**Background**

Rehabilitation hospitals train people with spinal cord injury to walk again. Therapists tire quickly when they move the legs by hand, and one machine must serve several patients a day. A supplier of therapy equipment wants a worn walking exoskeleton with driven hips and knees. The wearer keeps balance with crutches.

**Goals**

- Fit wearers up to 100 kg and 1.55 to 1.85 m tall: hip to knee and knee to ankle each 380 to 460 mm, in steps of 10 mm or finer, and a free width at the hips of 300 to 400 mm. A therapist resets it with hand tools.
- At each hip and knee: 44 N m rated, 85 N m peak, 190 degrees/s.
- Hip from 15 degrees back to 95 forward; knee from straight to 100 bent.
- Ankle free to move 10 degrees up and 20 down; toes lifted in swing.
- Help the wearer to stand up from a chair and sit down.
- Never drop the wearer when power fails or a stop is pressed. One helper can then lower them slowly without the main battery.
- One charge covers 1.2 hours of hardest use, at 200 W.

**Constraints**

- 100 a year. A premium product: safety and fit come before cost.
- At most 25 kg with battery.
- At most 720 mm wide at the widest setting, and 270 mm deep behind the hip axis.
- No cable outside the legs that a crutch or wheelchair can catch.
- Indoor use at 25 °C. Parts against the body stay below 43 °C (IEC 60601-1).
- Wearers keep their shoes on. Straps are supplied separately: webbing of 50 mm at the waist, 75 mm at thigh and shin, 25 mm at the foot.

**Design reasoning**

## What a stride and a chair ask of the joints

The wearer's weight goes through the soles to the ground, so the frame mainly swings the legs. A thigh of 10 kg and a lower leg of 6 kg go with it, plus about 3.5 and 4.1 kg of machine. With the hip bent 42 degrees and the knee 72, at the longest fit, the hip holds (13.5 kg × 0.13 m + 10.1 kg × 0.17 m) × 9.81 = 34 N m. That is inside the 44 N m rating.

A straight leg held level would need about 100 N m, above the peak. A leg is therefore lifted with its knee bent.

In standing up, both knees give 170 N m, which carries 1,000 N at a lever of 170 mm. The lever is longer as the wearer leaves the seat, so the crutches must help.

## Choices that fix the layout

| Question | Taken | Rejected, and why |
|---|---|---|
| Joint actuator | Rotary drive on the joint axis | Screw actuator: over 110 degrees of hip its lever falls to cos 55° = 57 % at both ends |
| Motor position | Beside the gear, by belt | In line: gear, motor and brake reach 44.5 + 24 + 14 = 82.5 mm before any cover, against 78 mm in all, and the motor's solid shaft closes the cable's way |
| Ankle | Sprung | Driven: motor, brake, gear and bearing weigh 0.9 kg, which at 0.92 m adds up to 8 N m to the hip |
| Length lock | Screw point in index holes | Friction clamp alone: slips if a therapist under-tightens it |
| Width | Each waist arm in its own channel | Arms stacked in one channel: half the thickness, four times the torsion stress |

## One drive, used four times

The drive rides on the lower link of its joint, and its output bolts to the upper one. The motor gives 0.5 N m, and 1 N m at peak. The belt (32 to 40 teeth) and a 100:1 strain wave gear make 125:1. At 70 % efficiency that is 44 N m and 87.5 N m, and 4,000 rpm becomes 192 degrees/s.

A crossed roller ring of 70 × 86 × 8 mm carries the joint. Six M5 screws run through the link's flange and the hub into a steel stop ring, which thereby clamps the bearing's inner ring. A 30-degree lug in the housing meets the ends of the ring's cut-out. At 85 N m its flank sees 2.3 kN on 3.5 × 4.2 mm, or 160 MPa. The ring is 76 mm across, which keeps its outer edges 0.2 mm short of the fillets at the lug's root. At 78 mm they would reach the fillets about 0.1 mm before the flanks meet.

A spring-applied brake of 0.6 N m sits on the motor. It holds 0.6 × 125 = 75 N m before gear friction helps. Two primary cells, a key switch and a shrouded button let a helper lift the brakes, while relays short the motors to slow the descent.

Motor heat leaves through four aluminium posts into the link plate.

## Links that change length with a cable inside

A bar of 48 × 15 mm slides in a guide under each link plate, from 370 to 490 mm between axes. Index holes are 10 mm apart. A second lock thread 15 mm from the first gives the 5 mm steps. At the longest setting the bar is still held over 83 mm, so 85 N m becomes a couple of about 1.0 kN.

The trunk cable passes each driven joint through a tube of 7.5 mm bore. In the thigh it then rolls in a U inside the bar, which takes up the 120 mm of travel without a loose loop.

## Carrying hip torque round the waist

Each waist arm is a 10 mm band, 56 mm high at the side and 44 mm behind. Behind, 85 N m of hip torque twists it: 85,000 / (0.285 × 44 × 10²) = 68 MPa. Beside the cable slot two strips of 14 and 22 mm remain, which see about 110 MPa.

## Cuffs and feet

At the shin, 85 N m acts 106 mm below the knee, so the cuff takes 802 N. Its arm has two bars of 7 × 8 mm at the bend: 802 N × 84 mm / 149 mm³ = 450 MPa. That calls for toughened steel.

The ankle spring is compressed 15.7 mm at 5.9 N/mm. Its 93 N at about 20 mm gives 1.9 N m, against roughly 1.3 N m for foot, shoe and footplate. An open tray takes the shoe.

## Materials and processes at 100 a year

| Pieces | Material | Process, and what it asks |
|---|---|---|
| Link plates, guides, sliders, hip brackets | 7075 | Milled from plate; pocket corners suit a 9 mm cutter; guides and sliders hard anodised, with fits and threads masked |
| Drive housing, gear cap, hub | 7075 | Turned from both ends, holes milled |
| Stop rings | 42CrMo4 | Turned, milled, hardened, seat ground |
| Input shaft | 42CrMo4 | Turned |
| Waist arms | 7075 | Laser cut, bent soft, hardened to T6; inside radius 64 mm |
| Shin arms, stirrups | 42CrMo4 | Laser cut, bent, hardened, ground |
| Rear carrier; back boxes | 7075; 6061 | Milled |
| Drive covers | PC-ABS | Injection moulded with draft, then painted |
| Lids, ducts, elbows, guards, foot trays | PA12 | Laser sintered; no tools |
| Thigh shell; shin shell | PP; 5052 | Bent hot; rolled |
| Soles | Natural rubber | Compression moulded |
| Ankle bushes | Phosphor bronze | Turned |

The four covers differ only in the notch for a service socket. One mould with exchangeable inserts can make all 400 a year.

Motors, brakes, gear sets, bearings, belts, encoders, battery and switches are bought.

## Closing it up, and opening it again

Each gear is built on the bench and screwed to its plate. The slider is laid in the open guide and locked, the cable is laid in it, and duct and clamp close over it. Then the guide goes on the plate, followed by motor, belt, guard and board. The trunks are threaded through the hollow axes as the links are joined. Covers and lids go on last.

Four M3 screws, reached from the wearer's side, free a cover. A new belt means unplugging the trunk that crosses it.

## Check against the brief

| Target | Verdict |
|---|---|
| Link lengths | Met: 370 to 490 mm in steps of 5 |
| Free hip width | Met: 282 to 422 mm between the innermost screw heads |
| Reset with hand tools | Met: lock screws and width screws take hex keys |
| 44 and 85 N m, 190 degrees/s | Speed met at 192 degrees/s only while the pack gives the motor's 42 V, or 3.5 V a cell. Missed below that, so the motor needs a winding for a lower voltage. Torque to be tested: 43.75 and 87.5 N m hang on an assumed efficiency of 70 %, with no margin at the rating. The motor must therefore also give more than 0.5 N m, as a higher ratio would cost speed |
| Hip and knee range | Met: 21 back to 108 forward; 2 over straight to 112 bent |
| Ankle | Range met: 15 up, 25 down; toe lift to be tested with heavy shoes |
| Standing up, sitting down | To be tested with crutches, and for room above the seat, as the lower box reaches 63 mm below the hip axis |
| No drop; lowering | Missed: the brakes hold 75 N m before friction, under the 85 N m peak. They sit on the motors, so they can't hold a joint whose belt has broken. The brakes must move to the gears' hollow input shafts, give at least 85 / 100 = 0.85 N m, and close when motor and joint encoders disagree; covers and rescue cells then need new sums. A broken belt also parts a joint from the motor that slows it. Another way to slow that joint must be worked out, such as lifting its brake in short pulses, and lowering is then to be tested with a belt off, on a dummy of 100 kg |
| 1.2 h at 200 W | Energy met: cells of 4 Ah in size 21700 give 43.2 V × 8 Ah = 346 Wh, or 1.7 h, and are enough until 30 % of the capacity is lost. Cells of 3 Ah in the smaller size 18650 would give 259 Wh, and fall short once more than 7 % is lost. The peak current of 23 A in each cell is to be checked. It makes 46 A for a second from a pack rated at 30 A, with a 25 A fuse: protection board and fuse must be matched to that peak, or the drives' total current limited. Not in one go: the closed links need a rest after an estimated 35 minutes. Does that suit the hospitals? |
| 25 kg | Estimated at 22.6 kg; to be weighed |
| Width, depth | Met: 648 mm and 245 mm. Brakes of 14 mm on the gears make the width about 676 mm |
| No cable to catch | Missed at the ankle, where the sole sensors' sleeve is open between fork and tray. Also open are the loop for width travel, between the back boxes, and short lengths inside the band at the hip and at the rear corner. A gaiter from fork to tray must enclose the sleeve, and a cover between the back boxes the loop, as far out as the arms' cable slots at the widest setting. How the loop folds in there over 70 mm of travel is to be worked out, and toe lift is to be tested with the gaiter. The lengths inside the band face the wearer, out of reach of crutch and wheelchair, and the one at the hip must stay free for 30 mm of depth setting |
| Below 43 °C | To be tested; about 41 °C estimated in hardest use |
| Shoes and webbing | Webbing met: slots of 58, 78 to 80 and 26 mm. Shoes to be tried: the tray is open in front and above, but 115 mm wide inside |
| 100 a year | Met: only covers and soles need moulds |
| Cost | Not costed |

The waist arm's bend is a further risk. Its outer fibre stretches 5 / 69 = 7 %, which is much for 7075-T6. The arms are therefore bent soft and hardened to T6 afterwards, and the first bends are to be checked for cracks. Hardening may warp the arms. They have 0.3 mm of play in their channels, so they are straightened after quenching, before they age, and tried there.

The model that follows doesn't have the brakes on the gears, the gaiter and the cover for the loop yet. They, a way to slow a joint whose belt has broken, the open choices of motor and pack protection, and the trial of the first waist arms hold up its release.

design.py (build123d, millimetres) builds the pieces and their assembly, and ends with product, the parts list, where each made piece names the folder of its shop programs. Its other words: bodies: what moves as one, the first standing still; joins: how the copies of a body hold; joints: a tree, each at 0 in the pose drawn; stops: copies that meet at the end of a range; couples: gears, screws, belts and cables; followers: pushed along until they touch; springs: their two ends; order: each copy with the way it comes from, and how far; show: about six seconds of the product at work; bends: pressed aside as the other moves; carries: the load of its use; yearly: how many are made in a year; spec: the ratings, loads, sizes and flows of such a product; drives: what moves each axis; tools: tool points with their payload; balances: it walks, flies, swims or balances; harnesses: wires and cables with their ends, holds and runs, cut to length. Part 1 of 4:

FILE: design.py
"""Lower-limb rehabilitation exoskeleton: driven hips and knees, sprung ankles, telescoping links.

Leg pieces lie in their link's frame: origin on the joint axis in the link plate's inner face,
Y up the link, Z outboard, X backward on the left leg and forward on the right.
Back-box pieces have X to the wearer's right, Y up from the hip axis and Z backward.
Foot pieces have X backward and Z up from the ankle axis, and Y from the middle of the sole.
Straps, corset and crutches are fitted to each wearer and are left off.
"""
import functools
import math
from collections import defaultdict

from build123d import *


# ---- Skeleton and pose
LEFT, RIGHT = 1, -1
SIDES = {LEFT: "left", RIGHT: "right"}
THIGH, SHANK = 430, 430
HIP_HEIGHT = 937.6
LEG_PLANE = 216  # link plates' inner faces from the middle
FLEXION = {("hip", LEFT): -15.5, ("knee", LEFT): 11, ("hip", RIGHT): 18.5, ("knee", RIGHT): 24}
RANGE = {"hip": (-21, 108), "knee": (-2, 112)}  # from the straight leg
TOES_UP, TOES_DOWN = 15, 25
LENGTH_TRAVEL, LENGTH_STEP = 60, 5  # each way
NARROWER, WIDER = 40, 30  # travel of each waist arm

# ---- Fits and screws
# Screws are of class 10.9 and go in with thread locker, but for those that set length and width, which are tightened with a key
PILOT_PLAY, SLIDE_PLAY = 0.04, 0.2
STOCK_PLAY = 0.3  # where the thickness of unmachined sheet counts
BEARING_FIT = 0.01  # journals k5, the roller rings' seats K7
BEARING_NIP, END_FLOAT = 0.1, 0.2
SEATED_NIP = 0.03  # where a clamping piece is drawn home on its own seat too
LEAD_IN = 0.5
PITCH = {2.5: 0.45, 3: 0.5, 4: 0.7, 5: 0.8, 6: 1, 8: 1, 16: 1}  # M8 and M16 are the fine threads of sockets, lock screws and spring caps
TAP_DRILL = {2.5: 2.05, 3: 2.5, 4: 3.3, 5: 4.2, 6: 5, 8: 7, 16: 15}
CLEAR = {2.5: 2.9, 3: 3.4, 4: 4.5, 5: 5.5, 6: 6.6}
CAP_HEAD = {2.5: 4.5, 3: 5.5, 4: 7, 5: 8.5}  # ISO 4762
BUTTON_HEAD = {3: 5.7, 4: 7.6, 5: 9.5, 6: 10.5}  # ISO 7380
SUNK_HEAD = 2.24  # ISO 10642, in diameters
WASHER = (4.3, 9, 0.8)  # ISO 7089 M4
DRILL_POINT = 140
CUTTER_R = 4.5  # corners of deep milled pockets

# ---- Link plate and drive cover
HEAD_R, LINK_HALF, LINK_END, NECK_BLEND = 55, 45, -253, 80
PLATE_T = 7
COVER_TOP, COVER_EDGE, WALL, DRAFT = 78, 23, 2.5, 1  # depth, wall and draft
SHUT_OFF = 5  # lean of the faces on which the mould shuts
GATE_X, GATE_RELIEF, GATE_DEPTH = HEAD_R + 4, 16, 0.6  # room in the plate for the gate's stub on the cover's rim
RING_D, CAP_D, CAP_T, CAP_WINDOW = 58, 49, 2, 40
COVER_SCREWS = [(s * x, y) for x, y in ((35, -55), (30.5, -264)) for s in (-1, 1)]
COVER_BOSS_D, COVER_BOSS_Z, ROOT_R, INSERT_D, INSERT_L = 8, 57, 1, 4, 6
BREATHER_L, BREATHER_W, BREATHER_Z, BREATHER_REACH = 9.5, 4.5, 50, 75
HOUSING_PCD, HOUSING_SCREWS = 96, 8
BRAKE_WINDOW, STOP_SLOT = 50, 8
PROBE_AT, PROBE_EYE, PROBE_T, PROBE_L, PROBE_D = (-20, -119), 5.5, 0.5, 9, 3  # the ring-lug thermistor under the motor
LINER_W, LINER_TOP, LINER_END, LINER_T = 46, -128, -283, 2
PORT_X = -13  # close to one wall of the slider, so that the rolling loop has the whole width
PORT, PORT_W, ELBOW_R, ELBOW_FLANGE, ELBOW_SCREW = ((PORT_X, -254), (PORT_X, -240)), 10, 13.5, 3, (PORT_X, -263)  # the cable's elbow in the plate
SOCKET_Z, SOCKET_D, SOCKET_L, SOCKET_DROOP = 13, 10, 16, 40  # capped service sockets
HOLDER_X, HOLDER_T, HOLDER_Y, HOLDER_H, HOLDER_SCREW = 37.5, 6, (-12, 6), 12, -8.5

# ---- Guide, sliders and length lock
GUIDE_HALF, GUIDE_H, GUIDE_FLANK = 38.5, 21, 30
GUIDE_TOP, GUIDE_MOUTH, GUIDE_END, MOUTH_BEVEL = -60, -232, -282, 2
GUIDE_LIP = 3  # the horns reach so far over the slider, which stays held over 83 at its longest
GUIDE_SCREW_X, GUIDE_ROWS, GUIDE_FRONT_ROW, GUIDE_REAR_ROW = 29, (-80, -140, -190, -274), -220, -234
DRIVER_WAY = 6.5  # to the lower cover screws
SLIDER_HALF, SLIDER_L = 24, 291
SLIDER_IN, SLIDER_OUT = -16, -1
GROOVE_X, GROOVE_W, GROOVE_FLOOR = 11, 16, -12
GROOVE_START = {"thigh": 42, "shank": 56}
RIB_END, GROOVE_END, STOP_SCREW = 189, 281, 286  # the cable rolls between the first two
ROLLING_L, ROLLING_R, ROLLING_Y = 134, 16, 227  # free length of that loop, and its bend as it is laid
DUCT_START, DUCT_END, DUCT_H, DUCT_WALL = {"thigh": 51, "shank": 68}, 164, 8, 1.2  # its cable's plugs pass through it
CLAMP_SCREW = (0, 170)
CLAMP_Y, CLAMP_SEAT, CLAMP_GRIP = (165, 181), -7, 6
CLAMP_LAND = -9.5  # lifts the cable, so that its loop rolls clear of the slider's floor
BUNDLE = {"thigh": (4.3, 2.2), "shank": (1.8, 0.9)}  # grip on the cable below a link's board, and the slit for one wire
LOCK_Y, LOCK_Z, LOCK_FLAT, LOCK_NOTCH = -249, -7.5, 31, (-258, -225)
LOCK_ROWS = (LOCK_Y, LOCK_Y + 3 * LENGTH_STEP)  # the second thread takes the screw at every other step
KNOB_D, KNOB_L, LOCK_NECK = 14, 7, 6
LOCK_D, LOCK_THREAD, LOCK_POINT, LOCK_KEY, LOCK_KEY_DEPTH = 8, 9, 3.5, 5, 3.5
INDEX_D, INDEX_DEPTH, INDEX_PLAY = 5, 3.8, 0.1
LOCK_SHANK = {"thigh": 21, "shank": 14}
FLANGE_R, OUTPUT_PCD, OUTPUT_SCREWS, EDGE_BREAK = 40, 57, 6, 1
CHANNEL_W, CHANNEL_WELL, CHANNEL_BEND = 10, 18, (13, 24)  # cable way in the flanges
SADDLE_AT, SLEEVED_D = (CHANNEL_BEND[0], 28), 4.9  # where the trunk's sleeve is gripped

# ---- Drive: flat strain wave gear of size 25
GEAR_RATIO, PULLEY_TEETH, MOTOR_TEETH, BELT_PITCH = 100, 40, 32, 3  # HTD 3M
RATED_NM, PEAK_NM, SPEED = 44, 85, 190  # 0.5 and 1 N m at 4000 rpm through 125:1 at 70 %
SEAL_D, SEAL_OD, SEAL_Z, SEAL_W = 72, 80, 1, 3
ROLLER_D, ROLLER_OD, ROLLER_Z, ROLLER_W = 70, 86, 6, 8  # sealed crossed roller ring RA7008UU
ROLLER_JOURNAL, ROLLER_SEAT = ROLLER_D + BEARING_FIT, ROLLER_OD - BEARING_FIT
HUB_END, HUB_COLLAR, HUB_BOSS = -3, 75, 42
STOP_Z, STOP_T, STOP_OD, STOP_ROOT = ROLLER_Z + ROLLER_W, 6.5, 76, 34  # clear of the fillets at the lug's root
STOP_FLANGE, STOP_RELIEF = 2, 0.3  # the full circle that lies on the bearing, under the cut-out
STOP_ANGLE, STOP_HALF, STOP_PLAY, STOP_CORNER = -90, 15, 0.5, 2.2  # the lug in the housing
DOWEL_D, DOWEL_PLAY, DOWEL_IN = 3, 0.2, 4  # so that housing, hub, stop ring and flange go together one way only
HOUSING_DOWEL_ANGLE, HOUSING_DOWEL_L, HUB_DOWEL_ANGLE, HUB_DOWEL_L = -67.5, 12, -60, 24
FLEX_Z, FLEX_BOSS, FLEX_PCD, FLEX_SCREWS, FLEX_D = STOP_Z + STOP_T - STOP_PLAY, 3, 32, 8, 63.5
SPLINE_Z, SPLINE_T, SPLINE_OD, SPLINE_PCD, SPLINE_SCREWS = 30, 7, 85, 75, 8
WAVE_Z, WAVE_WEB, WAVE_BORE, WAVE_PCD = 30.5, 3, 20, 30
HOUSING_D, HOUSING_STEP, HOUSING_NECK, HOUSING_TOP, HOUSING_WEB = 103, 22, 90, 41, 67
GEAR_CAP_Z, GEAR_CAP_TOP, ORING_D, ORING_CORD, ORING_Z = SPLINE_Z + SPLINE_T, 44.5, 82.5, 1.5, 39
BALL_D, BALL_OD, BALL_W, BALL_Z = 15, 24, 5, (16, 38)  # sealed bearings 6802-2RS
BALL_JOURNAL, BALL_SEAT = BALL_D + BEARING_FIT / 2, BALL_OD + BEARING_FIT  # the turning inner rings are tight, the outer ones are pushed into seats of H7
BALL_RELIEF, SHAFT_SHOULDER, SHAFT_FLANGE, SHAFT_BORE, FLAT = 21, 17.5, 36, 11, 0.5
TUBE_D, TUBE_SEAT, TUBE_BORE, TUBE_Z, TUBE_L = 9.95, 10, 7.5, 3, 58
PULLEY_Z, PULLEY_W, BELT_W, BELT_T = 45.5, 12, 9, 1.2
MOTOR_Y, MOTOR_D, MOTOR_Z, MOTOR_FACE = -96, 68, 18, 42
MOTOR_PILOT, MOTOR_PCD, MOTOR_SHAFT, MOUNT_T = 22, 44, 8, 3
BRAKE_D, BRAKE_Z, BRAKE_PCD = 48, 4, 40
POSTS = [(x, MOTOR_Y + y) for x in (-32, 32) for y in (-30, 30)]  # they lead the motor's heat into the link plate
GUARD_Z, GUARD_T, GUARD_HALF, GUARD_EAR, GUARD_FOOT = 60, 2, 20, 26, (21, -128)
GUARD_TIES, BELT_TAKE_UP = (-42, -122), 1
EYE_D, EYE_BORE, EYE_T = 14, 7, 3
ENCODER_T, MAGNET_Z, MAGNET_D, MAGNET_BORE = 1, 58, 19, 9
BOARD_T, JOINT_BOARD, JOINT_BOARD_Y, BOARD_LIFT = 1.6, (76, 94), -184, 5
JOINT_BOARD_HOLES = [(x, y) for x in (-19, 19) for y in (-43, 43)]
POWER_IN_X, PEG_Y, PEG_PITCH, PEG_HOLE = 6.5, -40.3, 12.4, 3  # pegs of the power header
HEAT_PAD, HEAT_PAD_AT = (16, 40, 6), (14, -180)  # the board squeezes it by a sixth

# ---- Cuffs
TANG_X, TANG_END, TANG_T, TANG_HEEL = 25, 46, 10, 6  # clamped under the guide
TANG_ROWS = {"thigh": (-160, -220), "shank": (-106,)}
TANG_W = {"thigh": 13, "shank": 28}
SHIN_MOUNT_X, SHIN_MOUNT_W, SHIN_MOUNT_L, SHIN_MOUNT_H = 35, 14, 42, 18
TANG_SCREWS = {"thigh": ((GUIDE_SCREW_X, 0), (39, 0)), "shank": ((SHIN_MOUNT_X, -8), (SHIN_MOUNT_X, 8))}
TANG_BOLT = {"thigh": 4, "shank": 6}
CUFF_CENTRE = {"thigh": (7, -100), "shank": (19, -88)}  # toward the shell, and inboard
THIGH_BAND = (83, 90, -25)  # radii and the angle of the tip
SHELL = {"thigh": (83, 90, 200, 35), "shank": (58, 92, 114, 22)}  # outer radius, chord, height, corner
SHELL_T, SHELL_SCREW_ANGLES = {"thigh": 4, "shank": 3}, (-17, 12)
SHIN_SLOT_X, SHIN_SLOT_W, SHIN_SLOT_L = 37, 6, 80
SHIN_ARM_T, SHIN_ARM_BEND = 8, 30
SHIN_WINDOW_W, SHIN_WINDOW_R = 14, 5  # runs right through the bend, and ends in round corners
SHIN_NOSE_W, SHIN_NOSE_L = 12, 12
SHIN_PAD_W, SHIN_PAD_H, SHIN_PAD_T, SHIN_SCREW_ROWS = 24, 38, 5, (-13, 13)
STUD_D, STUD_EYE, STUD_EYE_L = 7, 11, 16
STUD_PLAY, STUD_THREAD = 0.06, 9  # a ground stud in an eye of H7
FRICTION_D, FRICTION_T, FRICTION_SQUEEZE = 10.5, 1.5, 0.3  # the rubber washer that keeps the shell's tilt
LOOP_X, LOOP_ROWS, LOOP_L, LOOP_W, LOOP_HEEL = 42, (-137, -167, -197), 88, 17, 3.5
LOOP_BAR, LOOP_SLOT = 4, (5, 78)
LOOP_T = 5

# ---- Ankle and foot
FORK_TOP, FORK_END, FORK_OUT, FORK_RAMP = 52, -19, 10, 30
FORK_OUTLINE = [(-24, 38), (-18, FORK_END, 7), (26.5, FORK_END, 2), (41.5, 37, 1), (24, 41.7, 2.2)]
FORK_ROOF, STOP_LANDS, PIN_PLAY, PIN_PRESS = 15, (6, 3), 0.1, 0.04  # pressing the bushes in takes 0.04 of the play
PIN_D, PIN_END, PIN_HEAD, PIN_HEAD_T = 12, 8, 16, 2
PIN_NUT, PIN_NUT_T, PIN_PITCH = 13, 4, 1.25  # square nut DIN 562 M8
BUSH_D, BUSH_FLANGE, BUSH_FLANGE_T, BUSH_L, THRUST_PLAY = 14, 26, 1, 3.9, 0.1  # greased; the flanges bear the sole's tilting moment, and are faced to suit the stirrup's plate
BARREL_D, BARREL_MOUTH, BARREL_LEAN, SPRING_CAP_OUT, SPRING_CAP_KEY = 16, (31.8, 39.6), 15, 5, 6
BARREL_BORE, BARREL_DEPTH, BARREL_THREAD, SPRING_CAP_IN, SPRING_SEAT = 13, 57, 11, 8, 2.5  # the spring reaches up into its hollow cap
STEEL_BALL, SPRING_D, SPRING_WIRE, SPRING_COILS, SPRING_FREE = 12.7, 12.5, 1.8, 14.5, 61.5  # 1.9 N m when level; foot, shoe and footplate ask 1.3
BUFFER_X, BUFFER_D, BUFFER_L = -8, 6, 18
BUFFER_HOLES = [(BUFFER_D + 1, 12), (BUFFER_D + 0.1, BUFFER_L)]  # room to bulge and the glued seat, diameter and depth
ANKLE_WAY, ANKLE_WAY_D = (10, -11.5), 5.5  # the sole's wires
HATCH_X, HATCH_Y, HATCH_W, HATCH_H, HATCH_DEPTH, HATCH_NOTCH = -2, 33, 32, 26, 6, (12, 1.5)
STIRRUP_Z, STIRRUP_T, STIRRUP_HALF = -2, 8, 11
STIRRUP_BEND, ROOT_HALF, ROOT_TOP, FLARE_Z = 16, 15, -52.5, (-50, -44)
FORK_SLOT = STIRRUP_T + 2 * BUSH_FLANGE_T + THRUST_PLAY
STIRRUP_TOP, LUG_Z, LUG_END, LUG_T = 11.5, -13, 25, 6
CORE_X, CORE_Y = (-80, 50), (-32, 24)  # the stirrup's plate under the foot
CORE_SCREWS = [(x, y) for x in (-70, 40) for y in (-23, 15)]
FOOT_MID, FOOT_HALF = -67.2, 61  # middle of the sole from the link plate
HEEL_X, HEEL_R, BALL_X, TOE_X = 81, 38, -97, -185
GROUND, TRAY_UNDER, TRAY_FLOOR, TRAY_TOP, TRAY_WALL = -80, -77, -65.5, -50, 3.5
TOE_RISE, TOE_T, INSOLE_T, INSOLE_INSET = 18, 6, 2, 10
WEBBING_X, WEBBING_Y, WEBBING_BAR, WEBBING_SLOT = (-74, 32), 49, 5, (26, 3)  # bars in the floor for forefoot and instep straps
CUP_X, CUP_FOOT, CUP_TOP, CUP_T, RIVET_ROWS, RIVET_ANGLE = 53, -63.5, -37, 2.5, (-54.5, -60), 42
RIVET_D, RIVET_HOLE, RIVET_HEAD = 2.5, 2.7, 4.4
SLEEVE_W, SLEEVE_T = 38, 10.5
SENSOR_X, SENSOR_D, SENSOR_T, WIRE_WAY = (-78, 52), 20, 2.5, 5

# ---- Waist
NECK_HALF, NECK_ROOT, NECK_GRIP, BRACKET_TOP = 16, 58, 92, 172
NECK_COVER_SCREWS = [(-10.5, NECK_GRIP), (10.5, NECK_GRIP)]
BLOCK_HALF, BLOCK_FOOT, BLOCK_TOP, BLOCK_OUT, BLOCK_CORNER, BLOCK_BEVEL = 33, 97, 176, 14, 14, 7
BUMPER_X, BUMPER_D, BUMPER_T = 23, 13, 3
CROSS_Y, CROSS_Z, CROSS_D, CROSS_NUT_D, CROSS_NUT_T = 148, -6, 6, 16, 6
CROSS_THREAD, CROSS_SHOULDER, CROSS_PLAY = 5, BLOCK_HALF - 3, 0.02  # a ground pin in holes of H7
BLOCK_NIP = 0.15  # the bracket stands so far out of the block's slot
UPRIGHT_FOOT, UPRIGHT_TOP, UPRIGHT_T, UPRIGHT_SLOT = 144, 298, 5, (8.5, 248, 8, 92)
UPRIGHT_SCREWS = [(-8, 162), (8, 162)]
BAND_FOOT, BAND_TOP, BAND_REAR_FOOT, BAND_T, BAND_R, BAND_FRONT = 109, 165, 121, 10, 64, -32
BAND_ROWS, BAND_SCREW_X, BAND_PITCH, BAND_HOLES = (117, 157), 25, 10, 9
TONGUE_TIP, WIDTH_COLUMNS, WIDTH_ROWS = 52, (61, 81), (129, 159)  # from the middle; four M6 clamp each tongue
EAR_L, EAR_H, TRACK_R = 34, 6, 3  # the ear on a tongue's tip keeps it in the carrier
ANCHOR_X, ANCHOR_H, ANCHOR_T, ANCHOR_SLOT = (-51, -18), 66, 3, (-42.5, 10, 58)
TRUNK_Z, TRUNK_D, SOLE_WIRES_D = 139, BUNDLE["thigh"][0], 2.4  # height of the leg cable on the band, and the bundles' grips
BACK_X, BACK_T, BACK_HALF, BACK_Y = 184, 4, 82, (-10, 262)
BACK_BRIDGE, BACK_LIP = 15, 2.3  # what the openings for the width screws leave of the back plate
CARRIER_HALF, CARRIER_Y, CARRIER_T = 120, (112.5, 180), 19
CARRIER_SCREWS = [(s * x, y) for x, y in ((112, 175.5), (76, 175.5), (36, 175.5), (74, 116.5), (36, 116.5)) for s in (-1, 1)] + [(0, 128), (0, 160)]

# ---- Back boxes
BOX_HALF, BOX_DEPTH, LID_DEPTH, LID_EDGE, BOX_CORNER = 120, 27, 34, 6, 30
UPPER_TOP, UPPER_SHOULDER, BOX_NECK_HALF, BOX_NECK_Y = 288, 194, 65, (115, 165)
LOWER_Y = (-63, 112)
VENT_L, VENT_W, VENT_PITCH, VENT_Z = 14, 2.5, 5, 13
VENTS = {"upper": (216, 4), "lower": (16, 7)}  # lowest slot and number
JACK_D, JACK_AT, LAMPS_AT, LAMP_D, GROMMET_Y, GROMMET_D = 8, (207, 10), ((204, 19), (209.5, 19)), 2, 148, 10
STOP_BUTTON_Y, SWITCH_Y, RELEASE_Y, SWITCH_Z, SWITCH_D = 246, 90, 63, 14.5, 16  # on the right side
SHROUD_D, SHROUD_BORE, SHROUD_H = 22, 15, 9  # round the release button, 5 above its face
LIGHT_PIPE_L = 22
LID_SCREWS = {"upper": [(-79, 282), (79, 282), (-42, 121), (42, 121)], "lower": [(-79, 106), (79, 106), (-79, -57), (79, -57)]}
BOX_SCREWS = {"upper": [(x, y) for x in (-66, 66) for y in (210, 248)], "lower": [(x, y) for x in (-74, 74) for y in (2, 80)]}
NECK_SCREWS, NECK_FLOOR = [(-44, 144), (44, 144)], CARRIER_T + 2
BOSS_D, BOSS_TOP, BOARD_BOSS_D, BOARD_BOSS_TOP = 10, 7, 7, 11
LEAD_BUSH, LEAD_BUSH_WALL = (32, 2 * (BOX_DEPTH - NECK_FLOOR)), 1.5  # lines the way between the boxes
BOX_BOARDS = {"Power board": ((29, 229), (110, 80)), "Main board": ((-64, 229), (64, 80))}  # middle and size
PACK_LEADS_AT, PACK_LEAD_PITCH, PACK_LEAD_HOLE = (-17, 8), 12, 3.6  # where the battery lead is soldered into the power board
BATTERY, BATTERY_PAD_T = (130, 146, 48), 5  # 24 upright cells 21700 under their protection board
BATTERY_SOCKET = (74, 51, 32)  # mouth of the power socket on the right, and of the charge socket on the left
BATTERY_Y = LOWER_Y[0] + WALL + BATTERY[1] / 2
STRAP_W, STRAP_T, STRAP_LEG, STRAP_SCREW, STRAP_END = 30, 1.5, 67, 83, 90
TIE_MOUNT = (9, 3)
RESISTOR, RESISTOR_X, RESISTOR_PITCH = (50, 13, 14), 24, 60  # on a ledge of the upper box, which takes its heat
RESCUE_SCREWS = [(-104, 10), (104, 10)]
RESCUE_CELL = (20, 48, 36)  # a 2CR5 in its holder behind each of these screws


# ======== Sketch and hole helpers

def level(z):
    return Plane.XY.offset(z)


def polar(r, angle, centre=(0, 0)):
    return centre[0] + r * math.cos(math.radians(angle)), centre[1] + r * math.sin(math.radians(angle))


def bolt_circle(d, count, first=90):
    return [polar(d / 2, first + 360 * k / count) for k in range(count)]


def both(points):
    return [(s * x, y) for x, y in points for s in (-1, 1)]


def facing(point, normal):
    """A place on a face, with its Z along the outward normal."""
    return Location(Plane(point, z_dir=normal))


def on_top(z, points):
    return [Pos(x, y, z) for x, y in points]


def beneath(z, points):
    return [Pos(x, y, z) * Rot(180, 0, 0) for x, y in points]


def outline(corners):
    """A polygon; a corner with a third number is rounded to that radius."""
    points = [c[:2] for c in corners]
    area = sum(a[0] * b[1] - a[1] * b[0] for a, b in zip(points, points[1:] + points[:1]))
    with BuildSketch() as sketch:
        Polygon(*(points if area > 0 else points[::-1]), align=None)
        for x, y, radius in (c for c in corners if len(c) == 3):
            fillet(sketch.vertices().sort_by_distance((x, y, 0))[0], radius)
    return sketch.sketch


def panel(x0, x1, y0, y1, radius=None):
    return outline([(x, y, radius) if radius else (x, y) for x, y in ((x0, y0), (x1, y0), (x1, y1), (x0, y1))])


def discs(d, points=((0, 0),), bore=0):
    with BuildSketch() as sketch:
        with Locations(*points):
            Circle(d / 2)
            if bore:
                Circle(bore / 2, mode=Mode.SUBTRACT)
    return sketch.sketch


def slot(width, *points):
    """A round-ended slot from centre to centre through the points."""
    with BuildSketch() as sketch:
        for a, b in zip(points, points[1:]):
            SlotCenterPoint(((a[0] + b[0]) / 2, (a[1] + b[1]) / 2), b, width)
    return sketch.sketch


def hexagon(across):
    with BuildSketch() as sketch:
        RegularPolygon(across / 2, 6, major_radius=False)
    return sketch.sketch


def inset(shape, by):
    with BuildSketch() as sketch:
        add(shape)
        offset(amount=-by)
    return sketch.sketch


def pad(sketch, z0, z1, plane=Plane.XY, mode=Mode.ADD):
    """Extrudes the sketch between two heights above the plane."""
    extrude(plane.offset(z0) * sketch, amount=z1 - z0, dir=plane.z_dir, mode=mode)


def pocket(sketch, z0, z1, plane=Plane.XY):
    pad(sketch, z0, z1, plane, Mode.SUBTRACT)


def turn(profile, mode=Mode.ADD):
    """Revolves a profile of (diameter, z) corners about Z; a third number chamfers that corner."""
    corners = []
    for before, (d, z, *edge), after in zip(profile[-1:] + profile[:-1], profile, profile[1:] + profile[:1]):
        here = Vector(d / 2, z)
        ends = [here + (Vector(n[0] / 2, n[1]) - here).normalized() * edge[0] for n in (before, after)] if edge else [here]
        corners += [(p.X, p.Y) for p in ends]
    return revolve(Plane.XZ * outline(corners), Axis.Z, mode=mode)


def sink(places, *steps):
    """Holes at the places, from (diameter, depth) steps."""
    tool = turn([(0, -steps[0][1]), *((d, -depth) for d, depth in steps), *([(0, -steps[-1][1])] if steps[-1][0] else [])], Mode.PRIVATE)
    with Locations(*places):
        add(tool, mode=Mode.SUBTRACT)


def point_length(d):
    return d / 2 / math.tan(math.radians(DRILL_POINT / 2))


def drill(places, d, depth):
    sink(places, (d, 0), (d, depth))


def blind_tap(places, m, depth):
    core, bottom = TAP_DRILL[m], depth + 2 * PITCH[m]
    sink(places, (m, 0), (m, depth), (core, depth), (core, bottom), (0, bottom + point_length(core)))


def countersink(places, m, depth):
    head = SUNK_HEAD * m
    sink(places, (head, -0.5), (head, 0), (CLEAR[m], (head - CLEAR[m]) / 2), (CLEAR[m], depth))


def counterbore(places, m, seat, depth):
    sink(places, (CAP_HEAD[m] + 0.5, 0), (CAP_HEAD[m] + 0.5, seat), (CLEAR[m], seat), (CLEAR[m], depth))


def edges_at(builder, z):
    return builder.edges().filter_by(lambda e: abs(e.bounding_box().min.Z - z) < 1e-3 and e.bounding_box().size.Z < 1e-3)


# ======== Links

def link_outline(less=0):
    with BuildSketch() as sketch:
        Circle(HEAD_R - less)
        add(slot(2 * (LINK_HALF - less), (0, 0), (0, LINK_END)))
        fillet(sketch.vertices().filter_by_position(Axis.Y, -HEAD_R, -1), NECK_BLEND + less)
    return sketch.sketch


def socket_frame(link, side):
    """Where a link's service socket sits: X runs out through the cover."""
    y, angle = (LINK_END, -SOCKET_DROOP) if link == "thigh" else (MOTOR_Y, 0)
    return Pos(0, y) * Rot(0, 0, angle if side == LEFT else 180 - angle)


def holder_screws(link, side):
    return [tuple((socket_frame(link, side) * Pos(HOLDER_X, cuff_side(link, side) * HOLDER_SCREW)).position)[:2]]


def cuff_side(link, side):
    """The thigh is held from behind, the shin from in front."""
    return side if link == "thigh" else -side


def tang_screws(link, side):
    return [(cuff_side(link, side) * x, row + y) for row in TANG_ROWS[link] for x, y in TANG_SCREWS[link]]


def guide_screws(side):
    return both([(GUIDE_SCREW_X, y) for y in GUIDE_ROWS]) + [(-side * GUIDE_SCREW_X, GUIDE_FRONT_ROW), (side * GUIDE_SCREW_X, GUIDE_REAR_ROW)]


def lock_seats(side):
    return [facing((-side * LOCK_FLAT, y, LOCK_Z), (-side, 0, 0)) for y in LOCK_ROWS]


STOP_END = STOP_SCREW - THIGH - LENGTH_TRAVEL + (STOP_SLOT - CAP_HEAD[4]) / 2


def link_plate(link):
    with BuildPart() as plate:
        pad(link_outline(), 0, PLATE_T)
        turn([(0, 0), (SEAL_D + 2, 0), (SEAL_D + 2, SEAL_Z), (SEAL_OD, SEAL_Z), (SEAL_OD, ROLLER_Z - LEAD_IN), (SEAL_OD + 2 * LEAD_IN, ROLLER_Z),
              (ROLLER_OD, ROLLER_Z), (ROLLER_OD, PLATE_T), (0, PLATE_T)], Mode.SUBTRACT)
        pocket(discs(GATE_RELIEF, [(GATE_X, 0)]), PLATE_T - GATE_DEPTH, PLATE_T)
        pocket(take_up(BRAKE_WINDOW, 0, MOTOR_Y), 0, PLATE_T)
        pocket(slot(STOP_SLOT, (0, MOTOR_Y), (0, STOP_END)), 0, PLATE_T)
        pocket(panel(-LINER_W / 2, LINER_W / 2, LINER_END, LINER_TOP, 7), 0, SLIDER_OUT + LINER_T)
        countersink(beneath(0, bolt_circle(HOUSING_PCD, HOUSING_SCREWS)), 4, PLATE_T)
        drill(on_top(PLATE_T, [HOUSING_DOWEL]), DOWEL_D + DOWEL_PLAY, DOWEL_IN + LEAD_IN)
        counterbore(beneath(0, COVER_SCREWS), 3, 4, PLATE_T)
        countersink(on_top(PLATE_T, sorted(set(both(guide_screws(LEFT))))), 4, PLATE_T)
        countersink(on_top(PLATE_T, both(tang_screws(link, LEFT))), TANG_BOLT[link], PLATE_T)
        pocket(slot(PORT_W, *PORT), 0, PLATE_T)
        drill(on_top(PLATE_T, POSTS), 4, PLATE_T)
        small = [(x, JOINT_BOARD_Y + y) for x, y in JOINT_BOARD_HOLES] + both(holder_screws(link, LEFT)) + [ELBOW_SCREW, PROBE_AT]
        if link == "thigh":
            small += both([(LOOP_X, y) for y in LOOP_ROWS])
        drill(on_top(PLATE_T, small), 3, PLATE_T)
    return plate.part


def make_thigh_plate():
    return link_plate("thigh")


def make_shank_plate():
    return link_plate("shank")


@functools.cache
def cover_body(less):
    with BuildPart() as body:
        extrude(level(PLATE_T) * link_outline(less), amount=COVER_TOP - PLATE_T - less, taper=DRAFT)
        fillet(edges_at(body, COVER_TOP - less), COVER_EDGE - less)
    return body.part


def breather(reach):
    """The air slot in the head of a cover, from inside to this far out."""
    ends = [(s * (BREATHER_L - BREATHER_W) / 2, BREATHER_Z) for s in (-1, 1)]
    with BuildPart(mode=Mode.PRIVATE) as way:
        extrude(Plane.XZ.offset(-reach) * slot(BREATHER_W, *ends), amount=reach - HEAD_R + 2 * WALL, taper=DRAFT)
    return way.part


def socket_notch(link, side):
    """The notch in a cover's rim for its service socket; flanks and outer face lean, as the mould shuts on them."""
    half, top = SOCKET_D / 2 + 0.4, SOCKET_Z + SOCKET_D / 2 + 0.4
    lean = top * math.tan(math.radians(SHUT_OFF))
    with BuildPart(mode=Mode.PRIVATE) as notch:
        pad(outline([(-half - lean, 0), (half + lean, 0), (half, top, 5), (-half, top, 5)]), HOLDER_X, HEAD_R, Plane.YZ)
        pad(outline([(0, 0), (LINK_HALF + lean, 0), (LINK_HALF - lean, 2 * top), (0, 2 * top)]), -SOCKET_D, SOCKET_D, Plane.XZ, Mode.INTERSECT)
    return socket_frame(link, side) * notch.part


def cover(link, side):
    with BuildPart(mode=Mode.PRIVATE) as bosses:
        extrude(level(COVER_BOSS_Z) * discs(COVER_BOSS_D, COVER_SCREWS), amount=COVER_TOP - COVER_BOSS_Z, taper=-DRAFT)
        sink(beneath(COVER_BOSS_Z, COVER_SCREWS), (INSERT_D, 0), (INSERT_D, INSERT_L), (INSERT_D - 0.4, COVER_TOP - COVER_BOSS_Z))
        add(cover_body(1), mode=Mode.INTERSECT)
    with BuildPart() as shell:
        add(cover_body(0))
        add(cover_body(WALL), mode=Mode.SUBTRACT)
        add(bosses.part)
        fillet(shell.edges(Select.NEW).filter_by(lambda edge: min(math.dist(tuple(edge @ 0.5)[:2], at) for at in COVER_SCREWS) > INSERT_D), ROOT_R)
        pad(discs(RING_D + 3), COVER_TOP - CAP_T - 1.8, COVER_TOP - 1)
        fillet(shell.edges(Select.NEW), ROOT_R)
        sink([Pos(0, 0, COVER_TOP)], (RING_D + 0.5, 0), (RING_D + 0.3, CAP_T), (CAP_WINDOW, CAP_T), (CAP_WINDOW + 0.2, 2 * WALL))
        add(socket_notch(link, side), mode=Mode.SUBTRACT)
        add(breather(BREATHER_REACH), mode=Mode.SUBTRACT)
    return shell.part


def make_left_thigh_cover():
    return cover("thigh", LEFT)


def make_right_thigh_cover():
    return cover("thigh", RIGHT)


def make_left_shank_cover():
    return cover("shank", LEFT)


def make_right_shank_cover():
    return cover("shank", RIGHT)


def make_joint_ring():
    with BuildPart() as ring:
        pad(discs(RING_D, bore=CAP_D + 0.4), 0, CAP_T)
    return ring.part


def make_joint_cap():
    with BuildPart() as cap:
        pad(discs(CAP_D), 0, CAP_T)
    return cap.part


GUIDE_CREST = GUIDE_HALF - GUIDE_H * math.tan(math.radians(GUIDE_FLANK))
TANG_SEAT = {"thigh": TANG_T - SEATED_NIP, "shank": SHIN_ARM_T + STOCK_PLAY}


def guide_mouth(more=0):
    half = SLIDER_HALF - GUIDE_LIP + more
    return panel(-half, half, GUIDE_END - 10 - more, GUIDE_MOUTH + more, CUTTER_R + more)


def guide(link, side):
    way = SLIDER_HALF + SLIDE_PLAY / 2
    with BuildPart() as rail:
        pad(outline([(-GUIDE_HALF, 0), (GUIDE_HALF, 0), (GUIDE_CREST, -GUIDE_H), (-GUIDE_CREST, -GUIDE_H)]), -GUIDE_TOP, -GUIDE_END, Plane.XZ)
        pocket(outline([(GUIDE_TOP, 0), (GUIDE_TOP, -GUIDE_H), (GUIDE_TOP - GUIDE_H, -GUIDE_H)]), -LINK_HALF, LINK_HALF, Plane.YZ)
        pad(panel(0.5 - GUIDE_HALF, GUIDE_HALF - 0.5, GUIDE_END, GUIDE_TOP - 1), -GUIDE_H, 0, mode=Mode.INTERSECT)  # a land at the foot of each slope
        pad(link_outline(0.5), -GUIDE_H, 0, mode=Mode.INTERSECT)
        pocket(panel(-way, way, GUIDE_END - 10, SLIDER_L - THIGH + LENGTH_TRAVEL, CUTTER_R), SLIDER_IN - STOCK_PLAY, 0)
        pocket(guide_mouth(), -GUIDE_H, 0)
        extrude(level(-GUIDE_H) * guide_mouth(MOUTH_BEVEL), amount=MOUTH_BEVEL + LEAD_IN, taper=45, mode=Mode.SUBTRACT)
        pocket(panel(-side * LOCK_FLAT, -side * HEAD_R, *LOCK_NOTCH, CUTTER_R), -GUIDE_H, 0)
        drill(lock_seats(side), LOCK_D, LOCK_FLAT - SLIDER_HALF)
        for row in TANG_ROWS[link]:
            half, toward = (TANG_W[link] + SLIDE_PLAY) / 2, cuff_side(link, side)
            pocket(panel(0, toward * LINK_HALF, row - half, row + half), -TANG_SEAT[link], 0)
            if link == "shank":
                half, back = (SHIN_MOUNT_L + STOCK_PLAY) / 2, SHIN_MOUNT_X - (SHIN_MOUNT_W + STOCK_PLAY) / 2
                pocket(panel(toward * back, toward * HEAD_R, row - half, row + half, CUTTER_R), -GUIDE_H, 0)
        blind_tap(on_top(0, guide_screws(side)), 4, 8.2)
        drill(on_top(0, COVER_SCREWS[2:]), DRIVER_WAY, GUIDE_H)
    return rail.part


def make_left_thigh_guide():
    return guide("thigh", LEFT)


def make_right_thigh_guide():
    return guide("thigh", RIGHT)


def make_left_shank_guide():
    return guide("shank", LEFT)


def make_right_shank_guide():
    return guide("shank", RIGHT)


def make_liner():
    with BuildPart() as liner:
        pad(inset(panel(-LINER_W / 2, LINER_W / 2, LINER_END, LINER_TOP, 7), SLIDE_PLAY), 0, LINER_T)
        pocket(slot(STOP_SLOT + 1, (0, LINER_TOP), (0, STOP_END)), 0, LINER_T)
        pocket(slot(PORT_W + 1, *PORT), 0, LINER_T)
    return liner.part


INDEX_ROWS = [THIGH + LOCK_Y + k for k in range(-LENGTH_TRAVEL, LENGTH_TRAVEL + 3 * LENGTH_STEP, 2 * LENGTH_STEP)]


def slider_ways(link, edges):
    """Both grooves, the room in which the cable rolls, the land and seat of its clamp, the index holes and the stop screw's thread."""
    reach, start, end = GROOVE_X + GROOVE_W / 2, GROOVE_START[link], RIB_END + GROOVE_W
    for x, low, high, floor in ((-GROOVE_X, start, end, GROOVE_FLOOR), (GROOVE_X, start, end, CLAMP_LAND),
                                (GROOVE_X, start, CLAMP_Y[1] - CLAMP_GRIP, GROOVE_FLOOR), (GROOVE_X, CLAMP_Y[1], end, GROOVE_FLOOR)):
        pocket(slot(GROOVE_W, (x, low + GROOVE_W / 2), (x, high - GROOVE_W / 2)), floor, SLIDER_OUT)
    pocket(outline([(-reach, RIB_END), (reach, RIB_END), (reach, GROOVE_END, 8), (-reach, GROOVE_END, 8)]), GROOVE_FLOOR, SLIDER_OUT)
    pocket(panel(-GROOVE_X, GROOVE_X, CLAMP_Y[0] - SLIDE_PLAY, RIB_END), CLAMP_SEAT, SLIDER_OUT)
    blind_tap(on_top(CLAMP_SEAT, [CLAMP_SCREW]), 3, CLAMP_SEAT - SLIDER_IN if link == "thigh" else 6)
    drill([facing((s * SLIDER_HALF, y, LOCK_Z), (s, 0, 0)) for s in edges for y in INDEX_ROWS], INDEX_D, INDEX_DEPTH)
    blind_tap(on_top(SLIDER_OUT, [(0, STOP_SCREW)]), 4, 9.5)


HUB_DOWEL, HOUSING_DOWEL = polar(OUTPUT_PCD / 2, HUB_DOWEL_ANGLE), polar(HOUSING_PCD / 2, HOUSING_DOWEL_ANGLE)


def output_flange(cable_to):
    """Seat, screws, dowel hole and cable way of a flange that is bolted to a drive's hub."""
    pocket(discs(SEAL_D), HUB_END, SLIDER_OUT)
    pocket(slot(CHANNEL_W, (0, 0), CHANNEL_BEND, *cable_to), GROOVE_FLOOR, SLIDER_OUT)
    pocket(discs(CHANNEL_WELL), GROOVE_FLOOR, SLIDER_OUT)
    drill(on_top(HUB_END, [HUB_DOWEL]), DOWEL_D + DOWEL_PLAY, DOWEL_IN + LEAD_IN)
    countersink(beneath(SLIDER_IN, bolt_circle(OUTPUT_PCD, OUTPUT_SCREWS)), 5, SLIDER_OUT - SLIDER_IN)


def make_thigh_slider():
    with BuildPart() as slider:
        with BuildSketch(level(SLIDER_IN)) as shape:
            Circle(FLANGE_R)
            add(panel(-SLIDER_HALF, SLIDER_HALF, 0, SLIDER_L, CUTTER_R + 1))
            fillet(shape.vertices().filter_by_position(Axis.Y, SLIDER_HALF, FLANGE_R), 8)
        extrude(amount=SLIDER_OUT - SLIDER_IN)
        chamfer(edges_at(slider, SLIDER_IN), EDGE_BREAK)
        slider_ways("thigh", (-1, 1))
        output_flange([(CHANNEL_BEND[0], GROOVE_START["thigh"] + GROOVE_W / 2)])
    return slider.part


def barrel_frame(side):
    """The mouth of the ankle's spring barrel, with Z up its bore."""
    x, y = polar(1, 90 - side * BARREL_LEAN)
    return facing((side * BARREL_MOUTH[0], BARREL_MOUTH[1], STIRRUP_Z), (x, y, 0))


BARREL_HOLES = [(TAP_DRILL[BARREL_D], BARREL_THREAD + 2 * PITCH[BARREL_D]), (BARREL_BORE, BARREL_DEPTH)]


def buffer_frame(side):
    return facing((side * BUFFER_X, STIRRUP_TOP, STIRRUP_Z), (0, -1, 0))


ANKLE_WAY_AT, ANKLE_WAY_L = facing((ANKLE_WAY[0], FORK_END, ANKLE_WAY[1]), (0, -1, 0)), GROOVE_START["shank"] + 1.5 - FORK_END


def hatch(less=0):
    return panel(less - HATCH_W / 2, HATCH_W / 2 - less, less - HATCH_H / 2, HATCH_H / 2 - less, CUTTER_R - less)


def shank_slider(side):
    corners = FORK_OUTLINE + [(SLIDER_HALF, SLIDER_L, CUTTER_R + 1), (-SLIDER_HALF, SLIDER_L, CUTTER_R + 1)]
    ramp = (FORK_OUT - SLIDER_OUT) * math.tan(math.radians(FORK_RAMP))
    with BuildPart() as slider:
        pad(outline([(side * x, *rest) for x, *rest in corners]), SLIDER_IN, FORK_OUT)
        chamfer(edges_at(slider, SLIDER_IN), EDGE_BREAK / 2)
        pocket(outline([(FORK_TOP - ramp, FORK_OUT), (FORK_TOP, SLIDER_OUT), (SLIDER_L, SLIDER_OUT), (SLIDER_L, FORK_OUT)]), -LINK_HALF, LINK_HALF, Plane.YZ)
        slider_ways("shank", (-side,))
        pocket(panel(-LINK_HALF, LINK_HALF, FORK_END, FORK_ROOF), STIRRUP_Z - FORK_SLOT / 2, STIRRUP_Z + FORK_SLOT / 2)
        sink([Pos(0, 0, FORK_OUT)], (PIN_HEAD + 0.5, 0), (PIN_HEAD + 0.5, PIN_HEAD_T), (PIN_D, PIN_HEAD_T), (PIN_D, FORK_OUT - STIRRUP_Z))
        pocket(discs(PIN_END), SLIDER_IN, STIRRUP_Z)
        sink([barrel_frame(side)], (BARREL_D, -SPRING_CAP_OUT), (BARREL_D, BARREL_THREAD))
        for d, depth in BARREL_HOLES:
            sink([barrel_frame(side)], (d, 0), (d, depth), (0, depth + 0.3 * d))
        for d, depth in BUFFER_HOLES:
            sink([buffer_frame(side)], (d, 0), (d, depth), (0, depth + point_length(d)))
        sink([ANKLE_WAY_AT], (ANKLE_WAY_D, 0), (ANKLE_WAY_D, ANKLE_WAY_L), (0, ANKLE_WAY_L + 0.3 * ANKLE_WAY_D))
        pocket(Pos(side * HATCH_X, HATCH_Y) * hatch(), SLIDER_IN, SLIDER_IN + HATCH_DEPTH)
        drill(beneath(SLIDER_IN, [(0, HATCH_Y - HATCH_H / 2)]), *HATCH_NOTCH)
    return slider.part


def make_left_shank_slider():
    return shank_slider(LEFT)


def make_right_shank_slider():
    return shank_slider(RIGHT)


def make_ankle_hatch():
    with BuildPart() as lid:
        pad(hatch(SLIDE_PLAY), -3, HATCH_DEPTH)
        pocket(outline([(-HATCH_H / 2, 0), (-HATCH_H / 2, -3), (9 - HATCH_H / 2, -3)]), -HATCH_W, HATCH_W, Plane.YZ)
        pocket(panel(-HATCH_W, HATCH_W, -HATCH_H, HATCH_H), 1.5, HATCH_DEPTH)
        pad(panel(-4, 4, SLIDE_PLAY - HATCH_H / 2, HATCH_H / 2 - SLIDE_PLAY), 0, HATCH_DEPTH)  # bonded rib
    return lid.part


def lock_screw(link):
    """Its point carries the load in an index hole, and its shoulder clamps the slider against the guide's far wall."""
    point, neck = INDEX_D - INDEX_PLAY, LOCK_SHANK[link]
    top = neck + KNOB_L
    with BuildPart() as screw:
        turn([(0, -LOCK_POINT), (point, -LOCK_POINT, LEAD_IN), (point, 0), (LOCK_D, 0, 0.6), (LOCK_D, LOCK_THREAD), (LOCK_NECK, LOCK_THREAD), (LOCK_NECK, neck),
              (KNOB_D, neck, LEAD_IN), (KNOB_D, top, LEAD_IN), (0, top)])
        sink([Pos(0, 0, top)], (LOCK_KEY, 0), (LOCK_KEY, LOCK_KEY_DEPTH + LEAD_IN), (0, LOCK_KEY_DEPTH + LEAD_IN + point_length(LOCK_KEY)))
        pocket(hexagon(LOCK_KEY), top - LOCK_KEY_DEPTH, top)
    return screw.part


def make_thigh_lock_screw():
    return lock_screw("thigh")


def make_shank_lock_screw():
    return lock_screw("shank")


def cable_elbow(link):
    """Leads the cable through the plate and grips it, pointing up the slider. The wires go in one by one through a slit in its side."""
    ((x, y), (_, end)), (grip, slit) = PORT, BUNDLE[link]
    top, low = PLATE_T + ELBOW_FLANGE, PLATE_T - ELBOW_R
    with BuildPart() as elbow:
        pad(slot(PORT_W - SLIDE_PLAY, *PORT), GROOVE_FLOOR + 0.8, PLATE_T)
        pad(slot(PORT_W + 4, *PORT), PLATE_T, top)
        pad(slot(PORT_W, PORT[0], ELBOW_SCREW), PLATE_T, top)
        for way in (discs(grip + 2, [(x, y)]), panel(x, x + PORT_W, y - slit / 2, y + slit / 2)):
            pocket(way, PLATE_T, top)
            revolve(level(PLATE_T) * way, Axis((x, y + ELBOW_R, PLATE_T), (1, 0, 0)), 90, mode=Mode.SUBTRACT)
        for way in (discs(grip, [(x, low)]), panel(x, x + PORT_W, low - slit / 2, low + slit / 2)):
            pocket(way, -end - PORT_W, -y - ELBOW_R, Plane.XZ)
        drill(on_top(top, [ELBOW_SCREW]), CLEAR[3], ELBOW_FLANGE)
    return elbow.part


def make_thigh_elbow():
    return cable_elbow("thigh")


def make_shank_elbow():
    return cable_elbow("shank")


DUCT_HALF = GROOVE_W / 2 - SLIDE_PLAY

def slider_duct(link):
    """Lies in a slider's groove and hides the cable; in the shank its lower end grips it above the ankle."""
    start = DUCT_START[link]
    with BuildPart() as duct:
        pad(panel(-DUCT_HALF, DUCT_HALF, start, DUCT_END), 0, DUCT_H)
        pocket(panel(DUCT_WALL - DUCT_HALF, DUCT_HALF - DUCT_WALL, start + CLAMP_GRIP * (link == "shank"), DUCT_END), 0, DUCT_H - DUCT_WALL)
        if link == "shank":
            pocket(slot(SOLE_WIRES_D, (0, -DUCT_H), (0, SOLE_WIRES_D / 2)), -start - CLAMP_GRIP, -start, Plane.XZ)
    return duct.part


def make_thigh_duct():
    return slider_duct("thigh")


def make_shank_duct():
    return slider_duct("shank")


def cable_clamp(link):
    """Screwed to a slider's rib, it presses the cable on a land in the groove."""
    grip, top = BUNDLE[link][0], GROOVE_FLOOR + DUCT_H
    with BuildPart() as clamp:
        pad(panel(GROOVE_X - DUCT_HALF, GROOVE_X + DUCT_HALF, *CLAMP_Y), CLAMP_LAND + SLIDE_PLAY, SLIDER_OUT - 0.5)
        pad(panel(-5, GROOVE_X, *CLAMP_Y), CLAMP_SEAT, top)
        for d, end in ((grip, CLAMP_Y[1]), (grip + 2, CLAMP_Y[1] - CLAMP_GRIP)):
            pocket(slot(d, (GROOVE_X, SLIDER_IN), (GROOVE_X, CLAMP_LAND + d / 2)), -end, -CLAMP_Y[0], Plane.XZ)
        countersink(on_top(top, [CLAMP_SCREW]), 3, top - CLAMP_SEAT)
    return clamp.part


def make_thigh_clamp():
    return cable_clamp("thigh")


def make_shank_clamp():
    return cable_clamp("shank")


def make_cable_saddle():
    """Stands in a flange's channel, where the hub traps it, and grips the trunk by the end of its sleeve."""
    half = (CHANNEL_W - STOCK_PLAY) / 2
    with BuildPart() as saddle:
        pad(panel(-half, half, -CLAMP_GRIP / 2, CLAMP_GRIP / 2, 1), 0, HUB_END - GROOVE_FLOOR - SLIDE_PLAY)
        pocket(slot(SLEEVED_D, (0, -SLEEVED_D), (0, SLEEVED_D / 2)), -CLAMP_GRIP, CLAMP_GRIP, Plane.XZ)
    return saddle.part


def make_socket_holder():
    with BuildPart() as holder:
        pad(panel(-HOLDER_T / 2, HOLDER_T / 2, *HOLDER_Y), -HOLDER_H / 2, HOLDER_H / 2)
        drill([facing((HOLDER_T / 2, 0, 0), (1, 0, 0))], 8, HOLDER_T)
        drill(on_top(HOLDER_H / 2, [(0, HOLDER_SCREW)]), CLEAR[3], HOLDER_H)
    return holder.part


# ======== Drive

HOUSING_FOOT, STOP_ROOM, STOP_ROOF, STOP_BORE = PLATE_T + BEARING_NIP, SEAL_OD + 1, FLEX_Z + 1, 2 * (STOP_ROOT + STOP_PLAY)
STOP_LUG_Z = STOP_Z + STOP_FLANGE + STOP_RELIEF
RING_SCREWS = bolt_circle(OUTPUT_PCD, 2, 0)
GUARD_EARS, GUARD_FEET, EYE_Z = both([(GUARD_EAR, 0)]), both([GUARD_FOOT]), GUARD_Z + GUARD_T + ENCODER_T


def make_drive_housing():
    """It stands just clear of the plate, so that its screws clamp the bearing's outer ring. The room for the stop ring leaves one lug standing, the joint's hard stop."""
    with BuildPart() as housing:
        turn([(ROLLER_SEAT, HOUSING_FOOT, LEAD_IN), (HOUSING_D, HOUSING_FOOT, LEAD_IN), (HOUSING_D, HOUSING_STEP, LEAD_IN), (HOUSING_NECK, HOUSING_STEP),
              (HOUSING_NECK, HOUSING_TOP, LEAD_IN), (SPLINE_OD, HOUSING_TOP, 0.8), (SPLINE_OD, SPLINE_Z), (HOUSING_WEB, SPLINE_Z, LEAD_IN),
              (HOUSING_WEB, STOP_ROOF), (STOP_BORE, STOP_ROOF), (STOP_BORE, STOP_LUG_Z), (STOP_ROOM, STOP_LUG_Z), (STOP_ROOM, STOP_Z), (ROLLER_SEAT, STOP_Z)])
        with BuildSketch(level(STOP_LUG_Z)) as room:
            Circle(STOP_ROOM / 2)
            add(outline([(0, 0), *[polar(STOP_ROOM, STOP_ANGLE + s * STOP_HALF) for s in (-1, 1)]]), mode=Mode.SUBTRACT)
            fillet(room.vertices().sort_by_distance((*polar(STOP_ROOM / 2, STOP_ANGLE), 0))[:2], STOP_CORNER)
        extrude(amount=STOP_ROOF - STOP_LUG_Z, mode=Mode.SUBTRACT)
        drill(beneath(PLATE_T, bolt_circle(HOUSING_PCD, HOUSING_SCREWS)), 4, HOUSING_STEP - PLATE_T)
        drill(beneath(PLATE_T, [HOUSING_DOWEL]), DOWEL_D, HOUSING_STEP - PLATE_T)
        blind_tap(on_top(SPLINE_Z, bolt_circle(SPLINE_PCD, SPLINE_SCREWS)), 3, 5.5)
    return housing.part


def make_gear_cap():
    plug, seat_top = SPLINE_OD - PILOT_PLAY, BALL_Z[1] + BALL_W + END_FLOAT
    with BuildPart() as cap:
        turn([(plug, GEAR_CAP_Z, LEAD_IN), (plug, ORING_Z - 1), (ORING_D, ORING_Z - 1), (ORING_D, ORING_Z + 1), (plug, ORING_Z + 1),
              (plug, GEAR_CAP_TOP, LEAD_IN), (BALL_RELIEF, GEAR_CAP_TOP), (BALL_RELIEF, seat_top), (BALL_SEAT, seat_top), (BALL_SEAT, BALL_Z[1], LEAD_IN),
              (HOUSING_WEB, BALL_Z[1]), (HOUSING_WEB, GEAR_CAP_Z)])
        counterbore(on_top(GEAR_CAP_TOP, bolt_circle(SPLINE_PCD, SPLINE_SCREWS)), 3, 3, GEAR_CAP_TOP - GEAR_CAP_Z)
        blind_tap(on_top(GEAR_CAP_TOP, GUARD_EARS), 3, 4.3)
    return cap.part


def make_output_hub():
    pilot = SEAL_D - PILOT_PLAY
    journal_top = STOP_Z - BEARING_NIP  # short of its bearing, so that the stop ring always clamps the inner ring; flange sealant fills the gap
    with BuildPart() as hub:
        turn([(CHANNEL_WELL, HUB_END), (pilot, HUB_END, LEAD_IN), (pilot, ROLLER_Z - 1.5), (HUB_COLLAR, ROLLER_Z - 1.5), (HUB_COLLAR, ROLLER_Z),
              (ROLLER_JOURNAL, ROLLER_Z), (ROLLER_JOURNAL, journal_top, LEAD_IN), (HUB_BOSS, journal_top), (HUB_BOSS, FLEX_Z, LEAD_IN), (BALL_SEAT, FLEX_Z, LEAD_IN),
              (BALL_SEAT, BALL_Z[0]), (BALL_RELIEF, BALL_Z[0]), (BALL_RELIEF, BALL_Z[0] - 1), (TUBE_SEAT, BALL_Z[0] - 1), (TUBE_SEAT, TUBE_Z), (TUBE_BORE, TUBE_Z),
              (TUBE_BORE, TUBE_Z - 1)])
        drill(beneath(HUB_END, bolt_circle(OUTPUT_PCD, OUTPUT_SCREWS)), CLEAR[5], STOP_Z - HUB_END)
        counterbore(beneath(HUB_END, RING_SCREWS), 3, 6, STOP_Z - HUB_END)
        drill(beneath(HUB_END, [HUB_DOWEL]), DOWEL_D, STOP_Z - HUB_END)
        blind_tap(on_top(FLEX_Z, bolt_circle(FLEX_PCD, FLEX_SCREWS)), 4, 8.5)
    return hub.part


def stop_ring(joint, side):
    """Its flange clamps the bearing's inner ring all round. Above the flange, the lug in the housing meets the ends of the cut-out."""
    sense = -side if joint == "hip" else side
    first, last = sorted(STOP_ANGLE + sense * angle for angle in RANGE[joint])
    ends, bore = (first - STOP_HALF, last + STOP_HALF), HUB_BOSS + 2 * STOP_RELIEF
    with BuildPart() as ring:
        turn([(bore, 0, LEAD_IN), (HUB_COLLAR, 0), (HUB_COLLAR, STOP_RELIEF), (STOP_OD, STOP_RELIEF), (STOP_OD, STOP_T), (bore, STOP_T)])
        with BuildSketch(level(STOP_FLANGE)):
            add(outline([(0, 0), *[polar(STOP_OD, angle) for angle in (ends[0], (first + last) / 2, ends[1])]]))
            Circle(STOP_ROOT, mode=Mode.SUBTRACT)
            for angle, inward in zip(ends, (90, -90)):  # the cutter runs on past the lug's corners
                add(slot(2 * STOP_CORNER, *[polar(STOP_CORNER, angle + inward, polar(r, angle)) for r in (STOP_ROOT + STOP_RELIEF, STOP_OD / 2)]))
        extrude(amount=STOP_T - STOP_FLANGE, mode=Mode.SUBTRACT)
        drill(on_top(STOP_T, bolt_circle(OUTPUT_PCD, OUTPUT_SCREWS)), 5, STOP_T)
        drill(on_top(STOP_T, RING_SCREWS), 3, STOP_T)
        drill(on_top(STOP_T, [HUB_DOWEL]), DOWEL_D + DOWEL_PLAY, STOP_T)
    return ring.part


def make_left_hip_stop_ring():
    return stop_ring("hip", LEFT)


def make_right_hip_stop_ring():
    return stop_ring("hip", RIGHT)


def make_left_knee_stop_ring():
    return stop_ring("knee", LEFT)


def make_right_knee_stop_ring():
    return stop_ring("knee", RIGHT)


def make_input_shaft():
    low, high, top, pilot = BALL_Z[0] + BALL_W, BALL_Z[1], PULLEY_Z + PULLEY_W, WAVE_BORE - PILOT_PLAY
    with BuildPart() as shaft:
        turn([(SHAFT_BORE, BALL_Z[0]), (BALL_JOURNAL, BALL_Z[0], LEAD_IN), (BALL_JOURNAL, low), (SHAFT_SHOULDER, low), (SHAFT_SHOULDER, WAVE_Z - 3),
              (SHAFT_FLANGE, WAVE_Z - 3), (SHAFT_FLANGE, WAVE_Z), (pilot, WAVE_Z), (pilot, WAVE_Z + WAVE_WEB, LEAD_IN), (SHAFT_SHOULDER, WAVE_Z + WAVE_WEB),
              (SHAFT_SHOULDER, high), (BALL_JOURNAL, high), (BALL_JOURNAL, GEAR_CAP_TOP - 1), (BALL_D - PILOT_PLAY / 2, GEAR_CAP_TOP),
              (BALL_D - PILOT_PLAY / 2, top, LEAD_IN), (SHAFT_BORE, top)])
        pocket(panel(BALL_D / 2 - FLAT, BALL_D, -BALL_D, BALL_D), PULLEY_Z, top)
        drill(on_top(WAVE_Z, bolt_circle(WAVE_PCD, 4)), 3, 3)
    return shaft.part


def make_cable_tube():
    seat, shoulder = MAGNET_BORE + TUBE_D - TUBE_SEAT, MAGNET_Z - TUBE_Z
    with BuildPart() as tube:
        turn([(TUBE_BORE, 0), (TUBE_D, 0, 0.3), (TUBE_D, shoulder), (seat, shoulder), (seat, TUBE_L, 0.15), (TUBE_BORE, TUBE_L, 0.3)])
    return tube.part


def make_cable_eye():
    """It turns with the link, so that the trunk bends over a rim that stands still to it and keeps clear of the tube."""
    with BuildPart() as eye:
        pad(slot(8, GUARD_EARS[0], (-18, 7), (18, 7), GUARD_EARS[1]), 0, EYE_T)
        pad(discs(EYE_D), 0, EYE_T)
        pocket(discs(EYE_BORE), 0, EYE_T)
        for z, radius in ((EYE_T, EYE_T - 1), (0, 0.8)):
            fillet(edges_at(eye, z).sort_by_distance((0, 0, z))[0], radius)
        drill(on_top(EYE_T, GUARD_EARS), CLEAR[3], EYE_T)
    return eye.part


def take_up(width, x, y):
    """A slot along which the motor moves to tension the belt."""
    return slot(width, (x, y - BELT_TAKE_UP), (x, y + BELT_TAKE_UP))
